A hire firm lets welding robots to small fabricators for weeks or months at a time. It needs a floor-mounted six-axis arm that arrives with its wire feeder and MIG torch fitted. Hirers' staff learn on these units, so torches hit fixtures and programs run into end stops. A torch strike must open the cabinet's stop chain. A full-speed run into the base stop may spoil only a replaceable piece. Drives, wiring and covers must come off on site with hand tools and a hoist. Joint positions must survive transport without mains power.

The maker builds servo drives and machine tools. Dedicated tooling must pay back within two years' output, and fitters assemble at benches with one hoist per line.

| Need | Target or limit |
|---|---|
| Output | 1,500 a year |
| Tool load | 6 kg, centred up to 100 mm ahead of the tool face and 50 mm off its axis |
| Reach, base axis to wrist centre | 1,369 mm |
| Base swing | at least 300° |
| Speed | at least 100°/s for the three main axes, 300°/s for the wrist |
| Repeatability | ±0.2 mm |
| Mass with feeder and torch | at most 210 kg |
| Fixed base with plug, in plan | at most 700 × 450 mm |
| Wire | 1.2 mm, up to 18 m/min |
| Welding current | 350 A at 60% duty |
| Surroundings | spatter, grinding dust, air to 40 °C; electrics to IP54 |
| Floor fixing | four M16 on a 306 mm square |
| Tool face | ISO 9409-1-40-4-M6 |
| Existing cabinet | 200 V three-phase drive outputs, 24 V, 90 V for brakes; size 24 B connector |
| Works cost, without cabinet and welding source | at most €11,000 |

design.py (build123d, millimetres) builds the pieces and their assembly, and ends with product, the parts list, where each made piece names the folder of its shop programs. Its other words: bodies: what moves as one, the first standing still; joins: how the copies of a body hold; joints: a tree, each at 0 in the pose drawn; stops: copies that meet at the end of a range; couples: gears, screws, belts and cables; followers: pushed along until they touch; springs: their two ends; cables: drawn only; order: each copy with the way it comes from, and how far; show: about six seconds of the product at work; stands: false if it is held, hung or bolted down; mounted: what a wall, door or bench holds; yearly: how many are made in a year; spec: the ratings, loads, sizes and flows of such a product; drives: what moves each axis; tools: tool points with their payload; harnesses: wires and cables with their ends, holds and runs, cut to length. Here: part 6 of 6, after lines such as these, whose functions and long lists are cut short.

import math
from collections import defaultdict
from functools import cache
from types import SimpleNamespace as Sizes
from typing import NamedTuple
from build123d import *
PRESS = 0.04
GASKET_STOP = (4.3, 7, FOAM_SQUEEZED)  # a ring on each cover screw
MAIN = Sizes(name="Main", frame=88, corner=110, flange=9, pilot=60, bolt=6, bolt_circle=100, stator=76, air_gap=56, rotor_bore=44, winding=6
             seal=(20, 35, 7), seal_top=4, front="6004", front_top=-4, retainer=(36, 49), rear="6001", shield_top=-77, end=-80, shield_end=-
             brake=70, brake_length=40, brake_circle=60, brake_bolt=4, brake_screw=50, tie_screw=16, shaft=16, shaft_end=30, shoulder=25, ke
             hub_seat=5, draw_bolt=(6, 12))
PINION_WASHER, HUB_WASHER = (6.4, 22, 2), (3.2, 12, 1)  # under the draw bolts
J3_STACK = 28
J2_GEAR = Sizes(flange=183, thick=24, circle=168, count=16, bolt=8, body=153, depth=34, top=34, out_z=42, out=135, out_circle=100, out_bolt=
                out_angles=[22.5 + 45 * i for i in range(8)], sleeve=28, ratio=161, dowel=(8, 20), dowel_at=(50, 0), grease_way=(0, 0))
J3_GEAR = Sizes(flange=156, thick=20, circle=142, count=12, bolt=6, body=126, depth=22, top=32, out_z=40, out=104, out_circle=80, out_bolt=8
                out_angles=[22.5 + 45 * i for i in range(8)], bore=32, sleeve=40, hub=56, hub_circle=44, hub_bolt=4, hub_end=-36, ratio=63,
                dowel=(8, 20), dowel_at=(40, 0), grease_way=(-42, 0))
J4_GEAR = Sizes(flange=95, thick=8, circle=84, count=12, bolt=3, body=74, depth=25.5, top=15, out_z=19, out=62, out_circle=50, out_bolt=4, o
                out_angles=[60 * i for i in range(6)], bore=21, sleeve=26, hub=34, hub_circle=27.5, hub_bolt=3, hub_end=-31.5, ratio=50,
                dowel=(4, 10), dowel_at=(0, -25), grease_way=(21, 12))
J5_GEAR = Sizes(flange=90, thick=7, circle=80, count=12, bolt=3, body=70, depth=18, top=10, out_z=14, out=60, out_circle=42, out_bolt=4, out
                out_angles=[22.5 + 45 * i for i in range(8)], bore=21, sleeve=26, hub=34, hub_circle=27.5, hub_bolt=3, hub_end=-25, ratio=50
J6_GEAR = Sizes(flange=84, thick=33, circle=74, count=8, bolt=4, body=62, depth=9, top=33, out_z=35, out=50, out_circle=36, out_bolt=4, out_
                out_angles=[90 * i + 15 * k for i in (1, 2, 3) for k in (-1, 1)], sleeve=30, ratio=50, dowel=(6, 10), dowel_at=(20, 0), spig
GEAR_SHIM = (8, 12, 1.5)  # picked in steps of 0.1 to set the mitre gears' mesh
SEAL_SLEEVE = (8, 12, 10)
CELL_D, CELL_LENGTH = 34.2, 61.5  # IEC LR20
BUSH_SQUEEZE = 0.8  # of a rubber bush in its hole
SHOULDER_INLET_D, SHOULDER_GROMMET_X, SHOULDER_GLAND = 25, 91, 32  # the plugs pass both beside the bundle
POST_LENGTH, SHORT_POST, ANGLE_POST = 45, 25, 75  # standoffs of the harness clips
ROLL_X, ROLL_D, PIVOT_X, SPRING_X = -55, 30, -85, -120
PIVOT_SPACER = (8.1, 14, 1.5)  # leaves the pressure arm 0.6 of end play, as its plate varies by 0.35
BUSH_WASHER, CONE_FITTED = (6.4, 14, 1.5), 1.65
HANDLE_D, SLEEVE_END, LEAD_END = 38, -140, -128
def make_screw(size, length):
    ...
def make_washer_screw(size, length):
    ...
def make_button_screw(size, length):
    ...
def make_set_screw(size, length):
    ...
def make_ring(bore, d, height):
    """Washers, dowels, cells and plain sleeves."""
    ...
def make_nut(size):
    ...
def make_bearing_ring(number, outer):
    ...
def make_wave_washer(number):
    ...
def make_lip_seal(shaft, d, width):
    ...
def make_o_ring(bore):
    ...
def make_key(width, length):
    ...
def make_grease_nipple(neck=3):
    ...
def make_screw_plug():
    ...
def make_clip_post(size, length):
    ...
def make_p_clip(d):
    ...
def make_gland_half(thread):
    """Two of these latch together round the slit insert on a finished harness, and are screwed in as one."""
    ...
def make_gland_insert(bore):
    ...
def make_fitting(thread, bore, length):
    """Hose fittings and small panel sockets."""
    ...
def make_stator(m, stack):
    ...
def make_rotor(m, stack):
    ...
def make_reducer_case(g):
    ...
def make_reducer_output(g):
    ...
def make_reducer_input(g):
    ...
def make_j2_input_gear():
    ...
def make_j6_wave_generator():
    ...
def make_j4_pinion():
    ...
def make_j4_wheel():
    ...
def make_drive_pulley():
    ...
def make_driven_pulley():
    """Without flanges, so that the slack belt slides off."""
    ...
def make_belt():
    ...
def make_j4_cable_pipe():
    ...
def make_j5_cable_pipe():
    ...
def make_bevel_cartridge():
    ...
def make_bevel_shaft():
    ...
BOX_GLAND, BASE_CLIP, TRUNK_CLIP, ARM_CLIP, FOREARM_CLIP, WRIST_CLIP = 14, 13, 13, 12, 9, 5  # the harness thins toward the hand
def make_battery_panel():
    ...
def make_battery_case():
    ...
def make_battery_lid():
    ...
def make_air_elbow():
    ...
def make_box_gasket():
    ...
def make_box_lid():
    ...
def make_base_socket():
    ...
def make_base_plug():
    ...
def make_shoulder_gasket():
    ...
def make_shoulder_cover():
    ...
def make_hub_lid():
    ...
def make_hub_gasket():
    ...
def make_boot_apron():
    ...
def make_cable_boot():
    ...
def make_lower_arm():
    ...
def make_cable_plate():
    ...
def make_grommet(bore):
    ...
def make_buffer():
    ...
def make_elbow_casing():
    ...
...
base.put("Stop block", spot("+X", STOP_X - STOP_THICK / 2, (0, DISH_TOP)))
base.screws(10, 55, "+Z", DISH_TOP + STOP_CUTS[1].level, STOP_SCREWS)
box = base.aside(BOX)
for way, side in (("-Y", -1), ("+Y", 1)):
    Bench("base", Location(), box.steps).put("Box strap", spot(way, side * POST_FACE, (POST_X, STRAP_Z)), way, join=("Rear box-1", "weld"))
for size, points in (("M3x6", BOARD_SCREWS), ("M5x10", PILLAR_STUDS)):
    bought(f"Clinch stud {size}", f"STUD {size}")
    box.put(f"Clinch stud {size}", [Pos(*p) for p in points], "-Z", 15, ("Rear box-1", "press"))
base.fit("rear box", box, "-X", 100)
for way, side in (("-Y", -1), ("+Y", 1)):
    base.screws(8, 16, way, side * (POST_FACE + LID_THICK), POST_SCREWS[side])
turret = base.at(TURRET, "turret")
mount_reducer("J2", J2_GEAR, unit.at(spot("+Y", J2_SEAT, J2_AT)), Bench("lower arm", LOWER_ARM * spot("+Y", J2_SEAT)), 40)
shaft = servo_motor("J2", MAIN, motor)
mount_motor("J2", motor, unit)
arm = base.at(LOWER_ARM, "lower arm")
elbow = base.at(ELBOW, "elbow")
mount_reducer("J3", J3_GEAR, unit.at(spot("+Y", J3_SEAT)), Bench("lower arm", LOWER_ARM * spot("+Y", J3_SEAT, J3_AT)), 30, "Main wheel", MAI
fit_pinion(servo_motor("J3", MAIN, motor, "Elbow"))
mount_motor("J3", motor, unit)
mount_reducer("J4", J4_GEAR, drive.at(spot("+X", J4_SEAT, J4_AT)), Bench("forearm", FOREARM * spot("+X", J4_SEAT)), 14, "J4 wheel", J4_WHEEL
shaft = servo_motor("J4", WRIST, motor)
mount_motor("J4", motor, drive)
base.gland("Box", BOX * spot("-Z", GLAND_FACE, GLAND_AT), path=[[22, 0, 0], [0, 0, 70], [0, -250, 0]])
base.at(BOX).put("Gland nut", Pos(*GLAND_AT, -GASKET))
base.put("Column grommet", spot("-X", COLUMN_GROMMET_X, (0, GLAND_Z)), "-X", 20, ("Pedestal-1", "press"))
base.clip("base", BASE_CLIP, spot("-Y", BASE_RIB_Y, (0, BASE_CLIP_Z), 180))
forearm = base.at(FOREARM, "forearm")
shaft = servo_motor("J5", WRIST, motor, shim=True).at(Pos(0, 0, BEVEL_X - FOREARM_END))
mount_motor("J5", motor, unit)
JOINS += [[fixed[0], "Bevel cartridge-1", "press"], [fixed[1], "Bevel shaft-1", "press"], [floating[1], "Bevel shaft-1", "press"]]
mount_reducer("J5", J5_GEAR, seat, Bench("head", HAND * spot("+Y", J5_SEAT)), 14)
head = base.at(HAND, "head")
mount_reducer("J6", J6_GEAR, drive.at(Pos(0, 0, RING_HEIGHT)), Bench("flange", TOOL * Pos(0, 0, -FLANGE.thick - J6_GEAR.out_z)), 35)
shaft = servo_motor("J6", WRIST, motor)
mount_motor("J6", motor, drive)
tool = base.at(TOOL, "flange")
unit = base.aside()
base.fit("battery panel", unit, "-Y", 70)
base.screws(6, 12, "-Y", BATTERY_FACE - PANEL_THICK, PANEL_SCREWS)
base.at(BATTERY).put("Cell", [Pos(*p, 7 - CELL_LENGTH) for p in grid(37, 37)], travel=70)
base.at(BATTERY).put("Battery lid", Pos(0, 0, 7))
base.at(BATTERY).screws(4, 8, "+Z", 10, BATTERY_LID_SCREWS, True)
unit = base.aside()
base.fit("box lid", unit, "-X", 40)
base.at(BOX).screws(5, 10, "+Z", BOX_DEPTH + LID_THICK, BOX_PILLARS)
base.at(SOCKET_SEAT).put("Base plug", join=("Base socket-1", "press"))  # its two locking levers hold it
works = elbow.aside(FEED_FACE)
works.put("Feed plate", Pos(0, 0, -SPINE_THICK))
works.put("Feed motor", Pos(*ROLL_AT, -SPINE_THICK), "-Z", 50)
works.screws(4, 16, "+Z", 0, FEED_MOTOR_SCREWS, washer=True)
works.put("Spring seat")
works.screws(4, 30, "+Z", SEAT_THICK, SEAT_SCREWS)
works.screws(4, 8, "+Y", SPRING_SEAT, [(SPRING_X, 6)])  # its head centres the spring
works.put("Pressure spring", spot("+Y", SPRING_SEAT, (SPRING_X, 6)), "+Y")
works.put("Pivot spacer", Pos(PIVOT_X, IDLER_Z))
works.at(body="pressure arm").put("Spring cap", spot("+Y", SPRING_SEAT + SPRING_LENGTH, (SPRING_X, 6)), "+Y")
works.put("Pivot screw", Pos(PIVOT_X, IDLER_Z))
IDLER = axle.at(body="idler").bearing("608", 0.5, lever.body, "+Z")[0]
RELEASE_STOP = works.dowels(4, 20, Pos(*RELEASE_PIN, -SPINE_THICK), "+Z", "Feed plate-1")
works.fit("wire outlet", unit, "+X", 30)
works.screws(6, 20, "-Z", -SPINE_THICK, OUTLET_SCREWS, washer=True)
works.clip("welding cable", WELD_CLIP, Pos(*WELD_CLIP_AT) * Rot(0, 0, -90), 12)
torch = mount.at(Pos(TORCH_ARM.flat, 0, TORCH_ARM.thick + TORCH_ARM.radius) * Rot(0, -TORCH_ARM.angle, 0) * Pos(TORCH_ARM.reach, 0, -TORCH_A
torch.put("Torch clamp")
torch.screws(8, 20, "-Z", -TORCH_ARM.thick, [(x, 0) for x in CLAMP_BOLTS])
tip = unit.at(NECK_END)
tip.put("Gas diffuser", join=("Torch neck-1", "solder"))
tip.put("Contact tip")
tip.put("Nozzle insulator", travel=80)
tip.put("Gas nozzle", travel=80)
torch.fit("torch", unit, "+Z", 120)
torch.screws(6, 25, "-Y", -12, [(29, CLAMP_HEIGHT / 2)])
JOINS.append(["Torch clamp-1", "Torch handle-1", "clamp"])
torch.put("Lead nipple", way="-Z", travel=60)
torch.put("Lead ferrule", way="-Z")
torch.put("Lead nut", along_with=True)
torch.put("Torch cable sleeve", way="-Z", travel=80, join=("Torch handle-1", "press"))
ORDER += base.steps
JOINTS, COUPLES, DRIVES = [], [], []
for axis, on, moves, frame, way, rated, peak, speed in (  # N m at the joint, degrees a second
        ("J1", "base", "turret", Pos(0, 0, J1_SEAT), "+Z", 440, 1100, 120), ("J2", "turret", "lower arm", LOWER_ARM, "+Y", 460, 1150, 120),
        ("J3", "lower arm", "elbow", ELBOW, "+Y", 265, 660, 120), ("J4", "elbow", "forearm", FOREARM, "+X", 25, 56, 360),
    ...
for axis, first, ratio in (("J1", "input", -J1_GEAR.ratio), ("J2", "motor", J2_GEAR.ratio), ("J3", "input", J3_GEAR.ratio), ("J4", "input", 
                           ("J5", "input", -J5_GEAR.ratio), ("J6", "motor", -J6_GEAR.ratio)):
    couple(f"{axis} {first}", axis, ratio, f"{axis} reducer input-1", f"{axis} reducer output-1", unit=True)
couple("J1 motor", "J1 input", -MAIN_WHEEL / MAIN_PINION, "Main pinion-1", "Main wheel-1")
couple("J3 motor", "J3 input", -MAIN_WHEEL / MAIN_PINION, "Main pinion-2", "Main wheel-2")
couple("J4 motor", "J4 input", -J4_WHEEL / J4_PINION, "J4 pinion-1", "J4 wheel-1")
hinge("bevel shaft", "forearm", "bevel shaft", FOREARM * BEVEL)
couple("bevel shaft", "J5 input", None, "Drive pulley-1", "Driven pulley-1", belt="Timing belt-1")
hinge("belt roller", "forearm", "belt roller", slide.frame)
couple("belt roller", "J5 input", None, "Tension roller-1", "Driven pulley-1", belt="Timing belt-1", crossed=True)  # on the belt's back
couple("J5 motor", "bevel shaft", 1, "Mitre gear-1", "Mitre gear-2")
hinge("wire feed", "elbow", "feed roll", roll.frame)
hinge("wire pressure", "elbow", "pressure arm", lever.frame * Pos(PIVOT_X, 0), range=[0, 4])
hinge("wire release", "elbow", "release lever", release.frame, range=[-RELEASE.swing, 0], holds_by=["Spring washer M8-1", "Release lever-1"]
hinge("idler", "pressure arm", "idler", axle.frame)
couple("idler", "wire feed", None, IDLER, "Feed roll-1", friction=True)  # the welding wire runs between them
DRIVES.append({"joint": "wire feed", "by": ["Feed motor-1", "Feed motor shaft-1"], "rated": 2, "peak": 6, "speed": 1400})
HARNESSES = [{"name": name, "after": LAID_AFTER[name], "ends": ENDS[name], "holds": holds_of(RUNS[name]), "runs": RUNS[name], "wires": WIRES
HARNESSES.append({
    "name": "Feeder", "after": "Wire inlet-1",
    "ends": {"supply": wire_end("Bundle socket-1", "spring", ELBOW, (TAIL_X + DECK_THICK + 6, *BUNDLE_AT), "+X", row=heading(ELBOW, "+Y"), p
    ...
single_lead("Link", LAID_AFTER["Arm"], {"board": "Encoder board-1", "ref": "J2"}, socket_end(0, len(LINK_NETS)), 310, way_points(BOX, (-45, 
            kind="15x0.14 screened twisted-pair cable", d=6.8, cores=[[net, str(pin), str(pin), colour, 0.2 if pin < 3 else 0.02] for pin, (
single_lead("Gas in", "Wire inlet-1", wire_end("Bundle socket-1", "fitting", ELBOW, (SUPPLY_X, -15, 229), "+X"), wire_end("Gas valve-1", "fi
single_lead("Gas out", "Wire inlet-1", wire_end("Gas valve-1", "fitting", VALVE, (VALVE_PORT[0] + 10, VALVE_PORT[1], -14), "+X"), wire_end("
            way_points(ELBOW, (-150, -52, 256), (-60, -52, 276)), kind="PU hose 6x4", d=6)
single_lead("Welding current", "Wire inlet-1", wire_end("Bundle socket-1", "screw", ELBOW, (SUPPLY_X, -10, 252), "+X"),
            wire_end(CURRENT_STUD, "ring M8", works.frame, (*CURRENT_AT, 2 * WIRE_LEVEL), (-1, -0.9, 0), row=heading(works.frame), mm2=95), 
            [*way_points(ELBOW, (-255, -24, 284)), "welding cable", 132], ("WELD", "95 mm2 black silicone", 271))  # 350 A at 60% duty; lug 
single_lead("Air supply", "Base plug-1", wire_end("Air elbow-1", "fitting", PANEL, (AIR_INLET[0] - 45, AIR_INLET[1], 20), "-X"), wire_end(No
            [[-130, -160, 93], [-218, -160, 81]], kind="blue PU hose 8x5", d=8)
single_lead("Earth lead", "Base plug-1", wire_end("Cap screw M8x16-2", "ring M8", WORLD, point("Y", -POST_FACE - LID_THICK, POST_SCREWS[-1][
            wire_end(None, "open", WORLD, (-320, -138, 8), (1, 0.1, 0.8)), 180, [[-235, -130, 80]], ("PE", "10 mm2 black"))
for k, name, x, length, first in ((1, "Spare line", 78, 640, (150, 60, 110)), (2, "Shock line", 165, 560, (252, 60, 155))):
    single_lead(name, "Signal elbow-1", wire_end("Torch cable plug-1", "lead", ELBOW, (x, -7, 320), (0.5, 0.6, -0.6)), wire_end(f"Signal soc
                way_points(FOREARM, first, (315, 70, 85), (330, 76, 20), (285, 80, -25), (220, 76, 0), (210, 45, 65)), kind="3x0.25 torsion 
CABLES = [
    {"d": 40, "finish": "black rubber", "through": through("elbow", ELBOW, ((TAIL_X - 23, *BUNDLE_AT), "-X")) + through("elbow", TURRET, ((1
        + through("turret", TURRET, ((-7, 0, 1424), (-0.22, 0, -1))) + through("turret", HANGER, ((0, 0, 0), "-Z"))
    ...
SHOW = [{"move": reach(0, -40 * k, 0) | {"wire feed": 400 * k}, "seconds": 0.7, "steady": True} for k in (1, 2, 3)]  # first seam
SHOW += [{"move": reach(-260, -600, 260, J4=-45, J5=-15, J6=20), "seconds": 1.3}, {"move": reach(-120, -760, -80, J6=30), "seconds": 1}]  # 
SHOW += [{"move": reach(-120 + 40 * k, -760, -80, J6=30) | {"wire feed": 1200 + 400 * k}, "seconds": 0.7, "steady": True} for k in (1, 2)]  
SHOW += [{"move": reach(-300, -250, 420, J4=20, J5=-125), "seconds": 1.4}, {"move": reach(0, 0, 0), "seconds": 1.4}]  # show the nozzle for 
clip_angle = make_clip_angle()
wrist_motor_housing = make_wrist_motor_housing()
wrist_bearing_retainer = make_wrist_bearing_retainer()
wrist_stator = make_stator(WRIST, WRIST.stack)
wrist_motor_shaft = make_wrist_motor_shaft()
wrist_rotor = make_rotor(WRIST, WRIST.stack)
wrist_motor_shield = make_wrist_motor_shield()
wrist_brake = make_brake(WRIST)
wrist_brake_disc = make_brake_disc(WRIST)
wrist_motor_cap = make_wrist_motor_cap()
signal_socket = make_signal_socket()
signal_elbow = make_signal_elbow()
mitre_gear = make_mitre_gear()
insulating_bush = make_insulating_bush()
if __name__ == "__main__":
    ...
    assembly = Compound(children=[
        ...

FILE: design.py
        *[place * make_gland_half(SHOULDER_GLAND) for place in PLACES["Shoulder gland"]],  # Shoulder gland
        *[place * make_gland_insert(ARM_CLIP) for place in PLACES["Shoulder gland insert"]],  # Shoulder gland insert
        *[place * make_ring(TRUNK_CLIP, SHOULDER_INLET_D + 2 * BUSH_SQUEEZE, 10) for place in PLACES["Shoulder grommet"]],  # Shoulder grommet
        *[place * make_reducer_case(J2_GEAR) for place in PLACES["J2 reducer case"]],  # J2 reducer case
        *[place * make_reducer_output(J2_GEAR) for place in PLACES["J2 reducer output"]],  # J2 reducer output
        *[place * make_o_ring(150) for place in PLACES["O-ring 150"]],  # O-ring 150
        *[place * make_j2_input_gear() for place in PLACES["J2 reducer input"]],  # J2 reducer input
        *[place * make_screw(6, 30) for place in PLACES["Cap screw M6x30"]],  # Cap screw M6x30
        *[place * make_grease_nipple() for place in PLACES["Grease nipple"]],  # Grease nipple
        *[place * make_screw(4, 8) for place in PLACES["Cap screw M4x8"]],  # Cap screw M4x8
        *[place * make_washer_screw(10, 35) for place in PLACES["Washer screw M10x35"]],  # Washer screw M10x35
        *[place * make_lower_arm() for place in PLACES["Lower arm"]],  # Lower arm
        *[place * make_grommet(ARM_CLIP) for place in PLACES["Elbow grommet"]],  # Elbow grommet
        *[place * make_buffer() for place in PLACES["Buffer"]],  # Buffer
        *[place * make_screw(10, 20) for place in PLACES["Cap screw M10x20"]],  # Cap screw M10x20
        *[place * make_screw(12, 20) for place in PLACES["Cap screw M12x20"]],  # Cap screw M12x20
        *[place * make_washer_screw(12, 40) for place in PLACES["Washer screw M12x40"]],  # Washer screw M12x40
        *[place * make_elbow_casing() for place in PLACES["Elbow casing"]],  # Elbow casing
        *[place * make_reducer_case(J3_GEAR) for place in PLACES["J3 reducer case"]],  # J3 reducer case
        *[place * make_reducer_output(J3_GEAR) for place in PLACES["J3 reducer output"]],  # J3 reducer output
        *[place * make_reducer_input(J3_GEAR) for place in PLACES["J3 reducer input"]],  # J3 reducer input
        *[place * make_o_ring(123) for place in PLACES["O-ring 123"]],  # O-ring 123
        *[place * make_stator(MAIN, J3_STACK) for place in PLACES["Elbow stator"]],  # Elbow stator
        *[place * make_rotor(MAIN, J3_STACK) for place in PLACES["Elbow rotor"]],  # Elbow rotor
        *[place * make_clip_post(4, ANGLE_POST) for place in PLACES["Angle post"]],  # Angle post
        *[place * make_clip_post(5, POST_LENGTH) for place in PLACES["Clip post"]],  # Clip post
        *[place * make_j4_motor_plate() for place in PLACES["J4 motor plate"]],  # J4 motor plate
        *[place * make_j4_cable_pipe() for place in PLACES["J4 cable pipe"]],  # J4 cable pipe
        *[place * make_ring(0, 5, 24) for place in PLACES["Dowel 5x24"]],  # Dowel 5x24
        *[place * make_j4_housing() for place in PLACES["J4 housing"]],  # J4 housing
        *[place * make_reducer_case(J4_GEAR) for place in PLACES["J4 reducer case"]],  # J4 reducer case
        *[place * make_reducer_output(J4_GEAR) for place in PLACES["J4 reducer output"]],  # J4 reducer output
        *[place * make_reducer_input(J4_GEAR) for place in PLACES["J4 reducer input"]],  # J4 reducer input
        *[place * make_ring(0, 4, 10) for place in PLACES["Dowel 4x10"]],  # Dowel 4x10
        *[place * make_o_ring(71) for place in PLACES["O-ring 71"]],  # O-ring 71
        *[place * make_j4_wheel() for place in PLACES["J4 wheel"]],  # J4 wheel
        *[place * make_screw(3, 14) for place in PLACES["Cap screw M3x14"]],  # Cap screw M3x14
        *[place * wrist_motor_housing for place in PLACES["Wrist motor housing"]],  # Wrist motor housing
        *[place * wrist_stator for place in PLACES["Wrist stator"]],  # Wrist stator
        *[place * make_bearing_ring("6901", True) for place in PLACES["Bearing 6901 outer"]],  # Bearing 6901 outer
        *[place * make_bearing_ring("6901", False) for place in PLACES["Bearing 6901 inner"]],  # Bearing 6901 inner
        *[place * wrist_bearing_retainer for place in PLACES["Wrist bearing retainer"]],  # Wrist bearing retainer
        *[place * wrist_motor_shaft for place in PLACES["Wrist motor shaft"]],  # Wrist motor shaft
        *[place * wrist_rotor for place in PLACES["Wrist rotor"]],  # Wrist rotor
        *[place * make_bearing_ring("608", True) for place in PLACES["Bearing 608 outer"]],  # Bearing 608 outer
        *[place * make_bearing_ring("608", False) for place in PLACES["Bearing 608 inner"]],  # Bearing 608 inner
        *[place * wrist_motor_shield for place in PLACES["Wrist motor shield"]],  # Wrist motor shield
        *[place * make_wave_washer("608") for place in PLACES["Wave washer 608"]],  # Wave washer 608
        *[place * make_screw(3, 12) for place in PLACES["Cap screw M3x12"]],  # Cap screw M3x12
        *[place * wrist_brake for place in PLACES["Wrist brake"]],  # Wrist brake
        *[place * wrist_brake_disc for place in PLACES["Wrist brake disc"]],  # Wrist brake disc
        *[place * make_screw(3, 30) for place in PLACES["Cap screw M3x30"]],  # Cap screw M3x30
        *[place * wrist_motor_cap for place in PLACES["Wrist motor cap"]],  # Wrist motor cap
        *[place * make_lip_seal(12, 24, 7) for place in PLACES["Lip seal 12x24x7"]],  # Lip seal 12x24x7
        *[place * make_o_ring(50) for place in PLACES["O-ring 50"]],  # O-ring 50
        *[place * make_key(2, 10) for place in PLACES["Key 2x10"]],  # Key 2x10
        *[place * make_j4_pinion() for place in PLACES["J4 pinion"]],  # J4 pinion
        *[place * make_ring(*HUB_WASHER) for place in PLACES["Hub washer"]],  # Hub washer
        *[place * make_screw(4, 12) for place in PLACES["Cap screw M4x12"]],  # Cap screw M4x12
        *[place * make_screw(6, 50) for place in PLACES["Cap screw M6x50"]],  # Cap screw M6x50
        *[place * make_washer_screw(8, 40) for place in PLACES["Washer screw M8x40"]],  # Washer screw M8x40
        *[place * make_p_clip(12) for place in PLACES["P-clip 12"]],  # P-clip 12
        *[place * make_hub_lid() for place in PLACES["Hub lid"]],  # Hub lid
        *[place * make_hub_gasket() for place in PLACES["Hub gasket"]],  # Hub gasket
        *[place * clip_angle for place in PLACES["Clip angle"]],  # Clip angle
        *[place * make_screw(4, 6) for place in PLACES["Cap screw M4x6"]],  # Cap screw M4x6
        *[place * make_screw(5, 12) for place in PLACES["Cap screw M5x12"]],  # Cap screw M5x12
        *[place * make_p_clip(13) for place in PLACES["P-clip 13"]],  # P-clip 13
        *[place * make_forearm() for place in PLACES["Forearm"]],  # Forearm
        *[place * make_lip_seal(19, 30, 7) for place in PLACES["Lip seal 19x30x7"]],  # Lip seal 19x30x7
        *[place * make_outlet_elbow() for place in PLACES["Outlet elbow"]],  # Outlet elbow
        *[place * signal_socket for place in PLACES["Signal socket"]],  # Signal socket
        *[place * make_washer_screw(4, 20) for place in PLACES["Washer screw M4x20"]],  # Washer screw M4x20
        *[place * make_clip_post(5, SHORT_POST) for place in PLACES["Short clip post"]],  # Short clip post
        *[place * make_p_clip(9) for place in PLACES["P-clip 9"]],  # P-clip 9
        *[place * make_wrist_housing() for place in PLACES["Wrist housing"]],  # Wrist housing
        *[place * make_ring(0, 5, 16) for place in PLACES["Dowel 5x16"]],  # Dowel 5x16
        *[place * make_ring(*GEAR_SHIM) for place in PLACES["Gear shim"]],  # Gear shim
        *[place * mitre_gear for place in PLACES["Mitre gear"]],  # Mitre gear
        *[place * make_bevel_cartridge() for place in PLACES["Bevel cartridge"]],  # Bevel cartridge
        *[place * make_o_ring(27) for place in PLACES["O-ring 27"]],  # O-ring 27
        *[place * make_bevel_shaft() for place in PLACES["Bevel shaft"]],  # Bevel shaft
        *[place * make_ring(*SEAL_SLEEVE) for place in PLACES["Seal sleeve"]],  # Seal sleeve
        *[place * make_drive_pulley() for place in PLACES["Drive pulley"]],  # Drive pulley
        *[place * make_reducer_case(J5_GEAR) for place in PLACES["J5 reducer case"]],  # J5 reducer case
        *[place * make_reducer_output(J5_GEAR) for place in PLACES["J5 reducer output"]],  # J5 reducer output
        *[place * make_reducer_input(J5_GEAR) for place in PLACES["J5 reducer input"]],  # J5 reducer input
        *[place * make_o_ring(67) for place in PLACES["O-ring 67"]],  # O-ring 67
        *[place * make_driven_pulley() for place in PLACES["Driven pulley"]],  # Driven pulley
        *[place * make_tension_slide() for place in PLACES["Tension slide"]],  # Tension slide
        *[place * make_roller_stud() for place in PLACES["Roller stud"]],  # Roller stud
        *[place * make_tension_roller() for place in PLACES["Tension roller"]],  # Tension roller
        *[place * make_belt() for place in PLACES["Timing belt"]],  # Timing belt
        *[place * make_screw(6, 70) for place in PLACES["Cap screw M6x70"]],  # Cap screw M6x70
        *[place * make_head() for place in PLACES["Head"]],  # Head
        *[place * make_j5_cable_pipe() for place in PLACES["J5 cable pipe"]],  # J5 cable pipe
        *[place * make_p_clip(5) for place in PLACES["P-clip 5"]],  # P-clip 5
        *[place * make_screw(5, 8) for place in PLACES["Cap screw M5x8"]],  # Cap screw M5x8
        *[place * make_j6_ring() for place in PLACES["J6 ring"]],  # J6 ring
        *[place * make_reducer_case(J6_GEAR) for place in PLACES["J6 reducer case"]],  # J6 reducer case
        *[place * make_reducer_output(J6_GEAR) for place in PLACES["J6 reducer output"]],  # J6 reducer output
        *[place * make_ring(0, 6, 10) for place in PLACES["Dowel 6x10"]],  # Dowel 6x10
        *[place * make_o_ring(59) for place in PLACES["O-ring 59"]],  # O-ring 59
        *[place * make_screw(4, 35) for place in PLACES["Cap screw M4x35"]],  # Cap screw M4x35
        *[place * make_j6_wave_generator() for place in PLACES["J6 reducer input"]],  # J6 reducer input
        *[place * make_screw(4, 20) for place in PLACES["Cap screw M4x20"]],  # Cap screw M4x20
        *[place * make_tool_flange() for place in PLACES["Tool flange"]],  # Tool flange
        *[place * make_screw(4, 16) for place in PLACES["Cap screw M4x16"]],  # Cap screw M4x16
        *[place * make_head_gasket() for place in PLACES["Head gasket"]],  # Head gasket
        *[place * make_head_lid() for place in PLACES["Head lid"]],  # Head lid
        *[place * make_button_screw(4, 8) for place in PLACES["Button screw M4x8"]],  # Button screw M4x8
        *[place * make_wrist_gasket() for place in PLACES["Wrist gasket"]],  # Wrist gasket
        *[place * make_wrist_cover() for place in PLACES["Wrist cover"]],  # Wrist cover
        *[place * make_screw_plug() for place in PLACES["Screw plug"]],  # Screw plug
        *[place * make_forearm_gasket() for place in PLACES["Forearm gasket"]],  # Forearm gasket
        *[place * make_forearm_cover() for place in PLACES["Forearm cover"]],  # Forearm cover
        *[place * make_button_screw(4, 10) for place in PLACES["Button screw M4x10"]],  # Button screw M4x10
        *[place * make_elbow_cover() for place in PLACES["Elbow cover"]],  # Elbow cover
        *[place * make_elbow_gasket() for place in PLACES["Elbow gasket"]],  # Elbow gasket
        *[place * make_ring(*GASKET_STOP) for place in PLACES["Gasket stop"]],  # Gasket stop
        *[place * make_screw(4, 14) for place in PLACES["Cap screw M4x14"]],  # Cap screw M4x14
        *[place * make_cable_plate() for place in PLACES["Cable plate"]],  # Cable plate
        *[place * make_cable_boot() for place in PLACES["Cable boot"]],  # Cable boot
        *[place * make_boot_apron() for place in PLACES["Boot apron"]],  # Boot apron
        *[place * make_shoulder_cover() for place in PLACES["Shoulder cover"]],  # Shoulder cover
        *[place * make_shoulder_gasket() for place in PLACES["Shoulder gasket"]],  # Shoulder gasket
        *[place * make_battery_panel() for place in PLACES["Battery panel"]],  # Battery panel
        *[place * make_battery_case() for place in PLACES["Battery case"]],  # Battery case
        *[place * make_button_screw(4, 6) for place in PLACES["Button screw M4x6"]],  # Button screw M4x6
        *[place * make_air_elbow() for place in PLACES["Air elbow"]],  # Air elbow
        *[place * make_nut(10) for place in PLACES["Nut M10"]],  # Nut M10
        *[place * make_ring(0, CELL_D, CELL_LENGTH) for place in PLACES["Cell"]],  # Cell
        *[place * make_battery_lid() for place in PLACES["Battery lid"]],  # Battery lid
        *[place * make_box_lid() for place in PLACES["Box lid"]],  # Box lid
        *[place * make_box_gasket() for place in PLACES["Box gasket"]],  # Box gasket
        *[place * make_base_socket() for place in PLACES["Base socket"]],  # Base socket
        *[place * make_base_plug() for place in PLACES["Base plug"]],  # Base plug
        *[place * make_feed_plate() for place in PLACES["Feed plate"]],  # Feed plate
        *[place * make_feed_motor() for place in PLACES["Feed motor"]],  # Feed motor
        *[place * make_feed_motor_shaft() for place in PLACES["Feed motor shaft"]],  # Feed motor shaft
        *[place * make_washer_screw(4, 16) for place in PLACES["Washer screw M4x16"]],  # Washer screw M4x16
        *[place * make_feed_roll() for place in PLACES["Feed roll"]],  # Feed roll
        *[place * make_set_screw(4, 6) for place in PLACES["Set screw M4x6"]],  # Set screw M4x6
        *[place * make_spring_seat() for place in PLACES["Spring seat"]],  # Spring seat
        *[place * make_screw(4, 30) for place in PLACES["Cap screw M4x30"]],  # Cap screw M4x30
        *[place * make_pressure_spring() for place in PLACES["Pressure spring"]],  # Pressure spring
        *[place * make_ring(*PIVOT_SPACER) for place in PLACES["Pivot spacer"]],  # Pivot spacer
        *[place * make_spring_cap() for place in PLACES["Spring cap"]],  # Spring cap
        *[place * make_pressure_arm() for place in PLACES["Pressure arm"]],  # Pressure arm
        *[place * make_pivot_screw() for place in PLACES["Pivot screw"]],  # Pivot screw
        *[place * make_set_screw(4, 25) for place in PLACES["Set screw M4x25"]],  # Set screw M4x25
        *[place * make_ring(8.1, 12, 0.5) for place in PLACES["Idler shim"]],  # Idler shim
        *[place * make_ring(0, 4, 20) for place in PLACES["Dowel 4x20"]],  # Dowel 4x20
        *[place * make_ring(*RELEASE_WASHER) for place in PLACES["Spring washer M8"]],  # Spring washer M8
        *[place * make_release_lever() for place in PLACES["Release lever"]],  # Release lever
        *[place * make_outlet_block() for place in PLACES["Outlet block"]],  # Outlet block
        *[place * make_ring(LINER[0], LINER[1] + PRESS / 2, GUIDE_LENGTH) for place in PLACES["Guide tube"]],  # Guide tube
        *[place * make_washer_screw(6, 20) for place in PLACES["Washer screw M6x20"]],  # Washer screw M6x20
        *[place * make_p_clip(15) for place in PLACES["P-clip 15"]],  # P-clip 15
        *[place * make_feeder_deck() for place in PLACES["Feeder deck"]],  # Feeder deck
        *[place * make_feeder_tail_plate() for place in PLACES["Feeder tail plate"]],  # Feeder tail plate
        *[place * make_screw(5, 20) for place in PLACES["Cap screw M5x20"]],  # Cap screw M5x20
        *[place * make_bundle_socket() for place in PLACES["Bundle socket"]],  # Bundle socket
        *[place * make_feeder_case() for place in PLACES["Feeder case"]],  # Feeder case
        *[place * make_gas_valve() for place in PLACES["Gas valve"]],  # Gas valve
        *[place * make_button_screw(5, 10) for place in PLACES["Button screw M5x10"]],  # Button screw M5x10
        *[place * make_fitting(10, 4, 28) for place in PLACES["Hose fitting"]],  # Hose fitting
        *[place * make_hose_coupler() for place in PLACES["Hose coupler"]],  # Hose coupler
        *[place * make_screw(5, 30) for place in PLACES["Cap screw M5x30"]],  # Cap screw M5x30
        *[place * make_wire_inlet() for place in PLACES["Wire inlet"]],  # Wire inlet
        *[place * make_inlet_bush() for place in PLACES["Inlet bush"]],  # Inlet bush
        *[place * make_inlet_liner() for place in PLACES["Inlet liner"]],  # Inlet liner
        *[place * make_feeder_spacer() for place in PLACES["Feeder spacer"]],  # Feeder spacer
        *[place * make_screw(8, 35) for place in PLACES["Cap screw M8x35"]],  # Cap screw M8x35
        *[place * make_torch_cable_plug() for place in PLACES["Torch cable plug"]],  # Torch cable plug
        *[place * make_central_socket() for place in PLACES["Central socket"]],  # Central socket
        *[place * make_plug_nut() for place in PLACES["Plug nut"]],  # Plug nut
        *[place * make_feeder_hood() for place in PLACES["Feeder hood"]],  # Feeder hood
        *[place * make_feeder_lid() for place in PLACES["Feeder lid"]],  # Feeder lid
        *[place * make_button_screw(4, 16) for place in PLACES["Button screw M4x16"]],  # Button screw M4x16
        *[place * signal_elbow for place in PLACES["Signal elbow"]],  # Signal elbow
        *[place * make_ring(*CERAMIC_DOWEL) for place in PLACES["Ceramic dowel"]],  # Ceramic dowel
        *[place * make_insulating_disc() for place in PLACES["Insulating disc"]],  # Insulating disc
        *[place * make_torch_stem() for place in PLACES["Torch stem"]],  # Torch stem
        *[place * insulating_bush for place in PLACES["Insulating bush"]],  # Insulating bush
        *[place * make_stem_sleeve() for place in PLACES["Stem sleeve"]],  # Stem sleeve
        *[place * make_ring(*BUSH_WASHER) for place in PLACES["Bush washer"]],  # Bush washer
        *[place * make_conical_washer() for place in PLACES["Conical washer"]],  # Conical washer
        *[place * make_key(6, 20) for place in PLACES["Key 6x20"]],  # Key 6x20
        *[place * make_sensor_flange() for place in PLACES["Sensor flange"]],  # Sensor flange
        *[place * make_screw(6, 16) for place in PLACES["Cap screw M6x16"]],  # Cap screw M6x16
        *[place * make_shock_sensor() for place in PLACES["Shock sensor"]],  # Shock sensor
        *[place * make_screw(4, 60) for place in PLACES["Cap screw M4x60"]],  # Cap screw M4x60
        *[place * make_torch_arm() for place in PLACES["Torch arm"]],  # Torch arm
        *[place * make_torch_clamp() for place in PLACES["Torch clamp"]],  # Torch clamp
        *[place * make_screw(8, 20) for place in PLACES["Cap screw M8x20"]],  # Cap screw M8x20
        *[place * make_torch_body() for place in PLACES["Torch body"]],  # Torch body
        *[place * make_torch_neck() for place in PLACES["Torch neck"]],  # Torch neck
        *[place * make_gas_diffuser() for place in PLACES["Gas diffuser"]],  # Gas diffuser
        *[place * make_neck_sleeve() for place in PLACES["Neck sleeve"]],  # Neck sleeve
        *[place * make_torch_handle() for place in PLACES["Torch handle"]],  # Torch handle
        *[place * make_contact_tip() for place in PLACES["Contact tip"]],  # Contact tip
        *[place * make_nozzle_insulator() for place in PLACES["Nozzle insulator"]],  # Nozzle insulator
        *[place * make_gas_nozzle() for place in PLACES["Gas nozzle"]],  # Gas nozzle
        *[place * make_screw(6, 25) for place in PLACES["Cap screw M6x25"]],  # Cap screw M6x25
        *[place * make_lead_nipple() for place in PLACES["Lead nipple"]],  # Lead nipple
        *[place * make_lead_ferrule() for place in PLACES["Lead ferrule"]],  # Lead ferrule
        *[place * make_lead_nut() for place in PLACES["Lead nut"]],  # Lead nut
        *[place * make_torch_cable_sleeve() for place in PLACES["Torch cable sleeve"]],  # Torch cable sleeve
    ])

product = {
    "name": "Six-axis arc welding robot with wire feeder and MIG torch",
    "yearly": 1500,
    "pieces": PIECES,
    "bodies": dict(BODIES),
    "joins": JOINS,
    "joints": JOINTS,
    "couples": COUPLES,
    "drives": DRIVES,
    "stops": [{"joint": "wire pressure", "at": 0, "between": [IDLER, "Feed roll-1"]}, {"joint": "wire release", "at": 0, "between": ["Release lever-1", RELEASE_STOP]}],
    "followers": [{"joint": "wire pressure", "between": ["Pressure arm-1", "Release lever-1"], "toward": -1}],
    "springs": [{"copy": "Pressure spring-1", "from": ["elbow", where(works.frame, SPRING_X, SPRING_SEAT, 6)], "to": ["pressure arm", where(works.frame, SPRING_X, SPRING_SEAT + SPRING_LENGTH, 6)]}],
    "tools": [{"on": "Tool flange-1", "at": where(TOOL, 0, 0, 0), "payload_kg": 6}],
    "harnesses": HARNESSES,
    # Supply: the controller's cabinet, through the base socket. It holds fuses and amplifiers, and its stop chain cuts motors and brakes.
    #   200 V three-phase, 4.2 A (J1 to J3) and 1.2 A (J4 to J6): amplifier, socket, harnesses Arm, Forearm and Hand, U V W PE of each motor
    #   90 V, 1.2 A: brake output, socket, one pair in the same harnesses, the six brakes in parallel, which close without current
    #   24 V, 0.2 A: socket, cable Link, fuse F1, polarity diode D3 and converter U1 of the encoder board; from there 5 V, 0.12 A to each encoder, whose screened data pair runs back the same way
    #   earth: socket, a wire each to rear box, J1 motor, shoulder, lower arm and elbow, on from there to forearm and head, and from each casting to its motors;
    #     the screens meet on the board, whose posts earth them
    #   6 V, four D cells: battery case, diode D1 of the board, the encoders' turn counters
    #   24 V, 4.3 A: welding source, supply bundle, harness Feeder, gas valve and feed motor with its speed sensor; the source holds the fuse
    #   24 V stop chain: socket, harnesses Arm and Forearm, signal socket, torch lead, the shock sensor's contact, and back
    #   welding current, 350 A at 60%: supply bundle, outlet block, torch lead, nipple, body, neck, contact tip; it returns through the work
    "cables": CABLES,
    "order": ORDER,
    "show": SHOW,
    "stands": False,
    "mounted": ["Pedestal-1"],
    "spec": {
        "grams": 172000,  # estimated: 160 kg of robot, 12 kg of feeder and torch
        "flows": [{"of": "argon", "bar": 0.2, "in": where(torch.frame, 0, 0, LEAD_END + 5), "out": where(tip.frame, 7.5, 0, 74)}],
        "loads": [{"on": "Tool flange-1", "newtons": 180, "way": [0, 0, -1]}],  # 6 kg at 3 g
    },
}
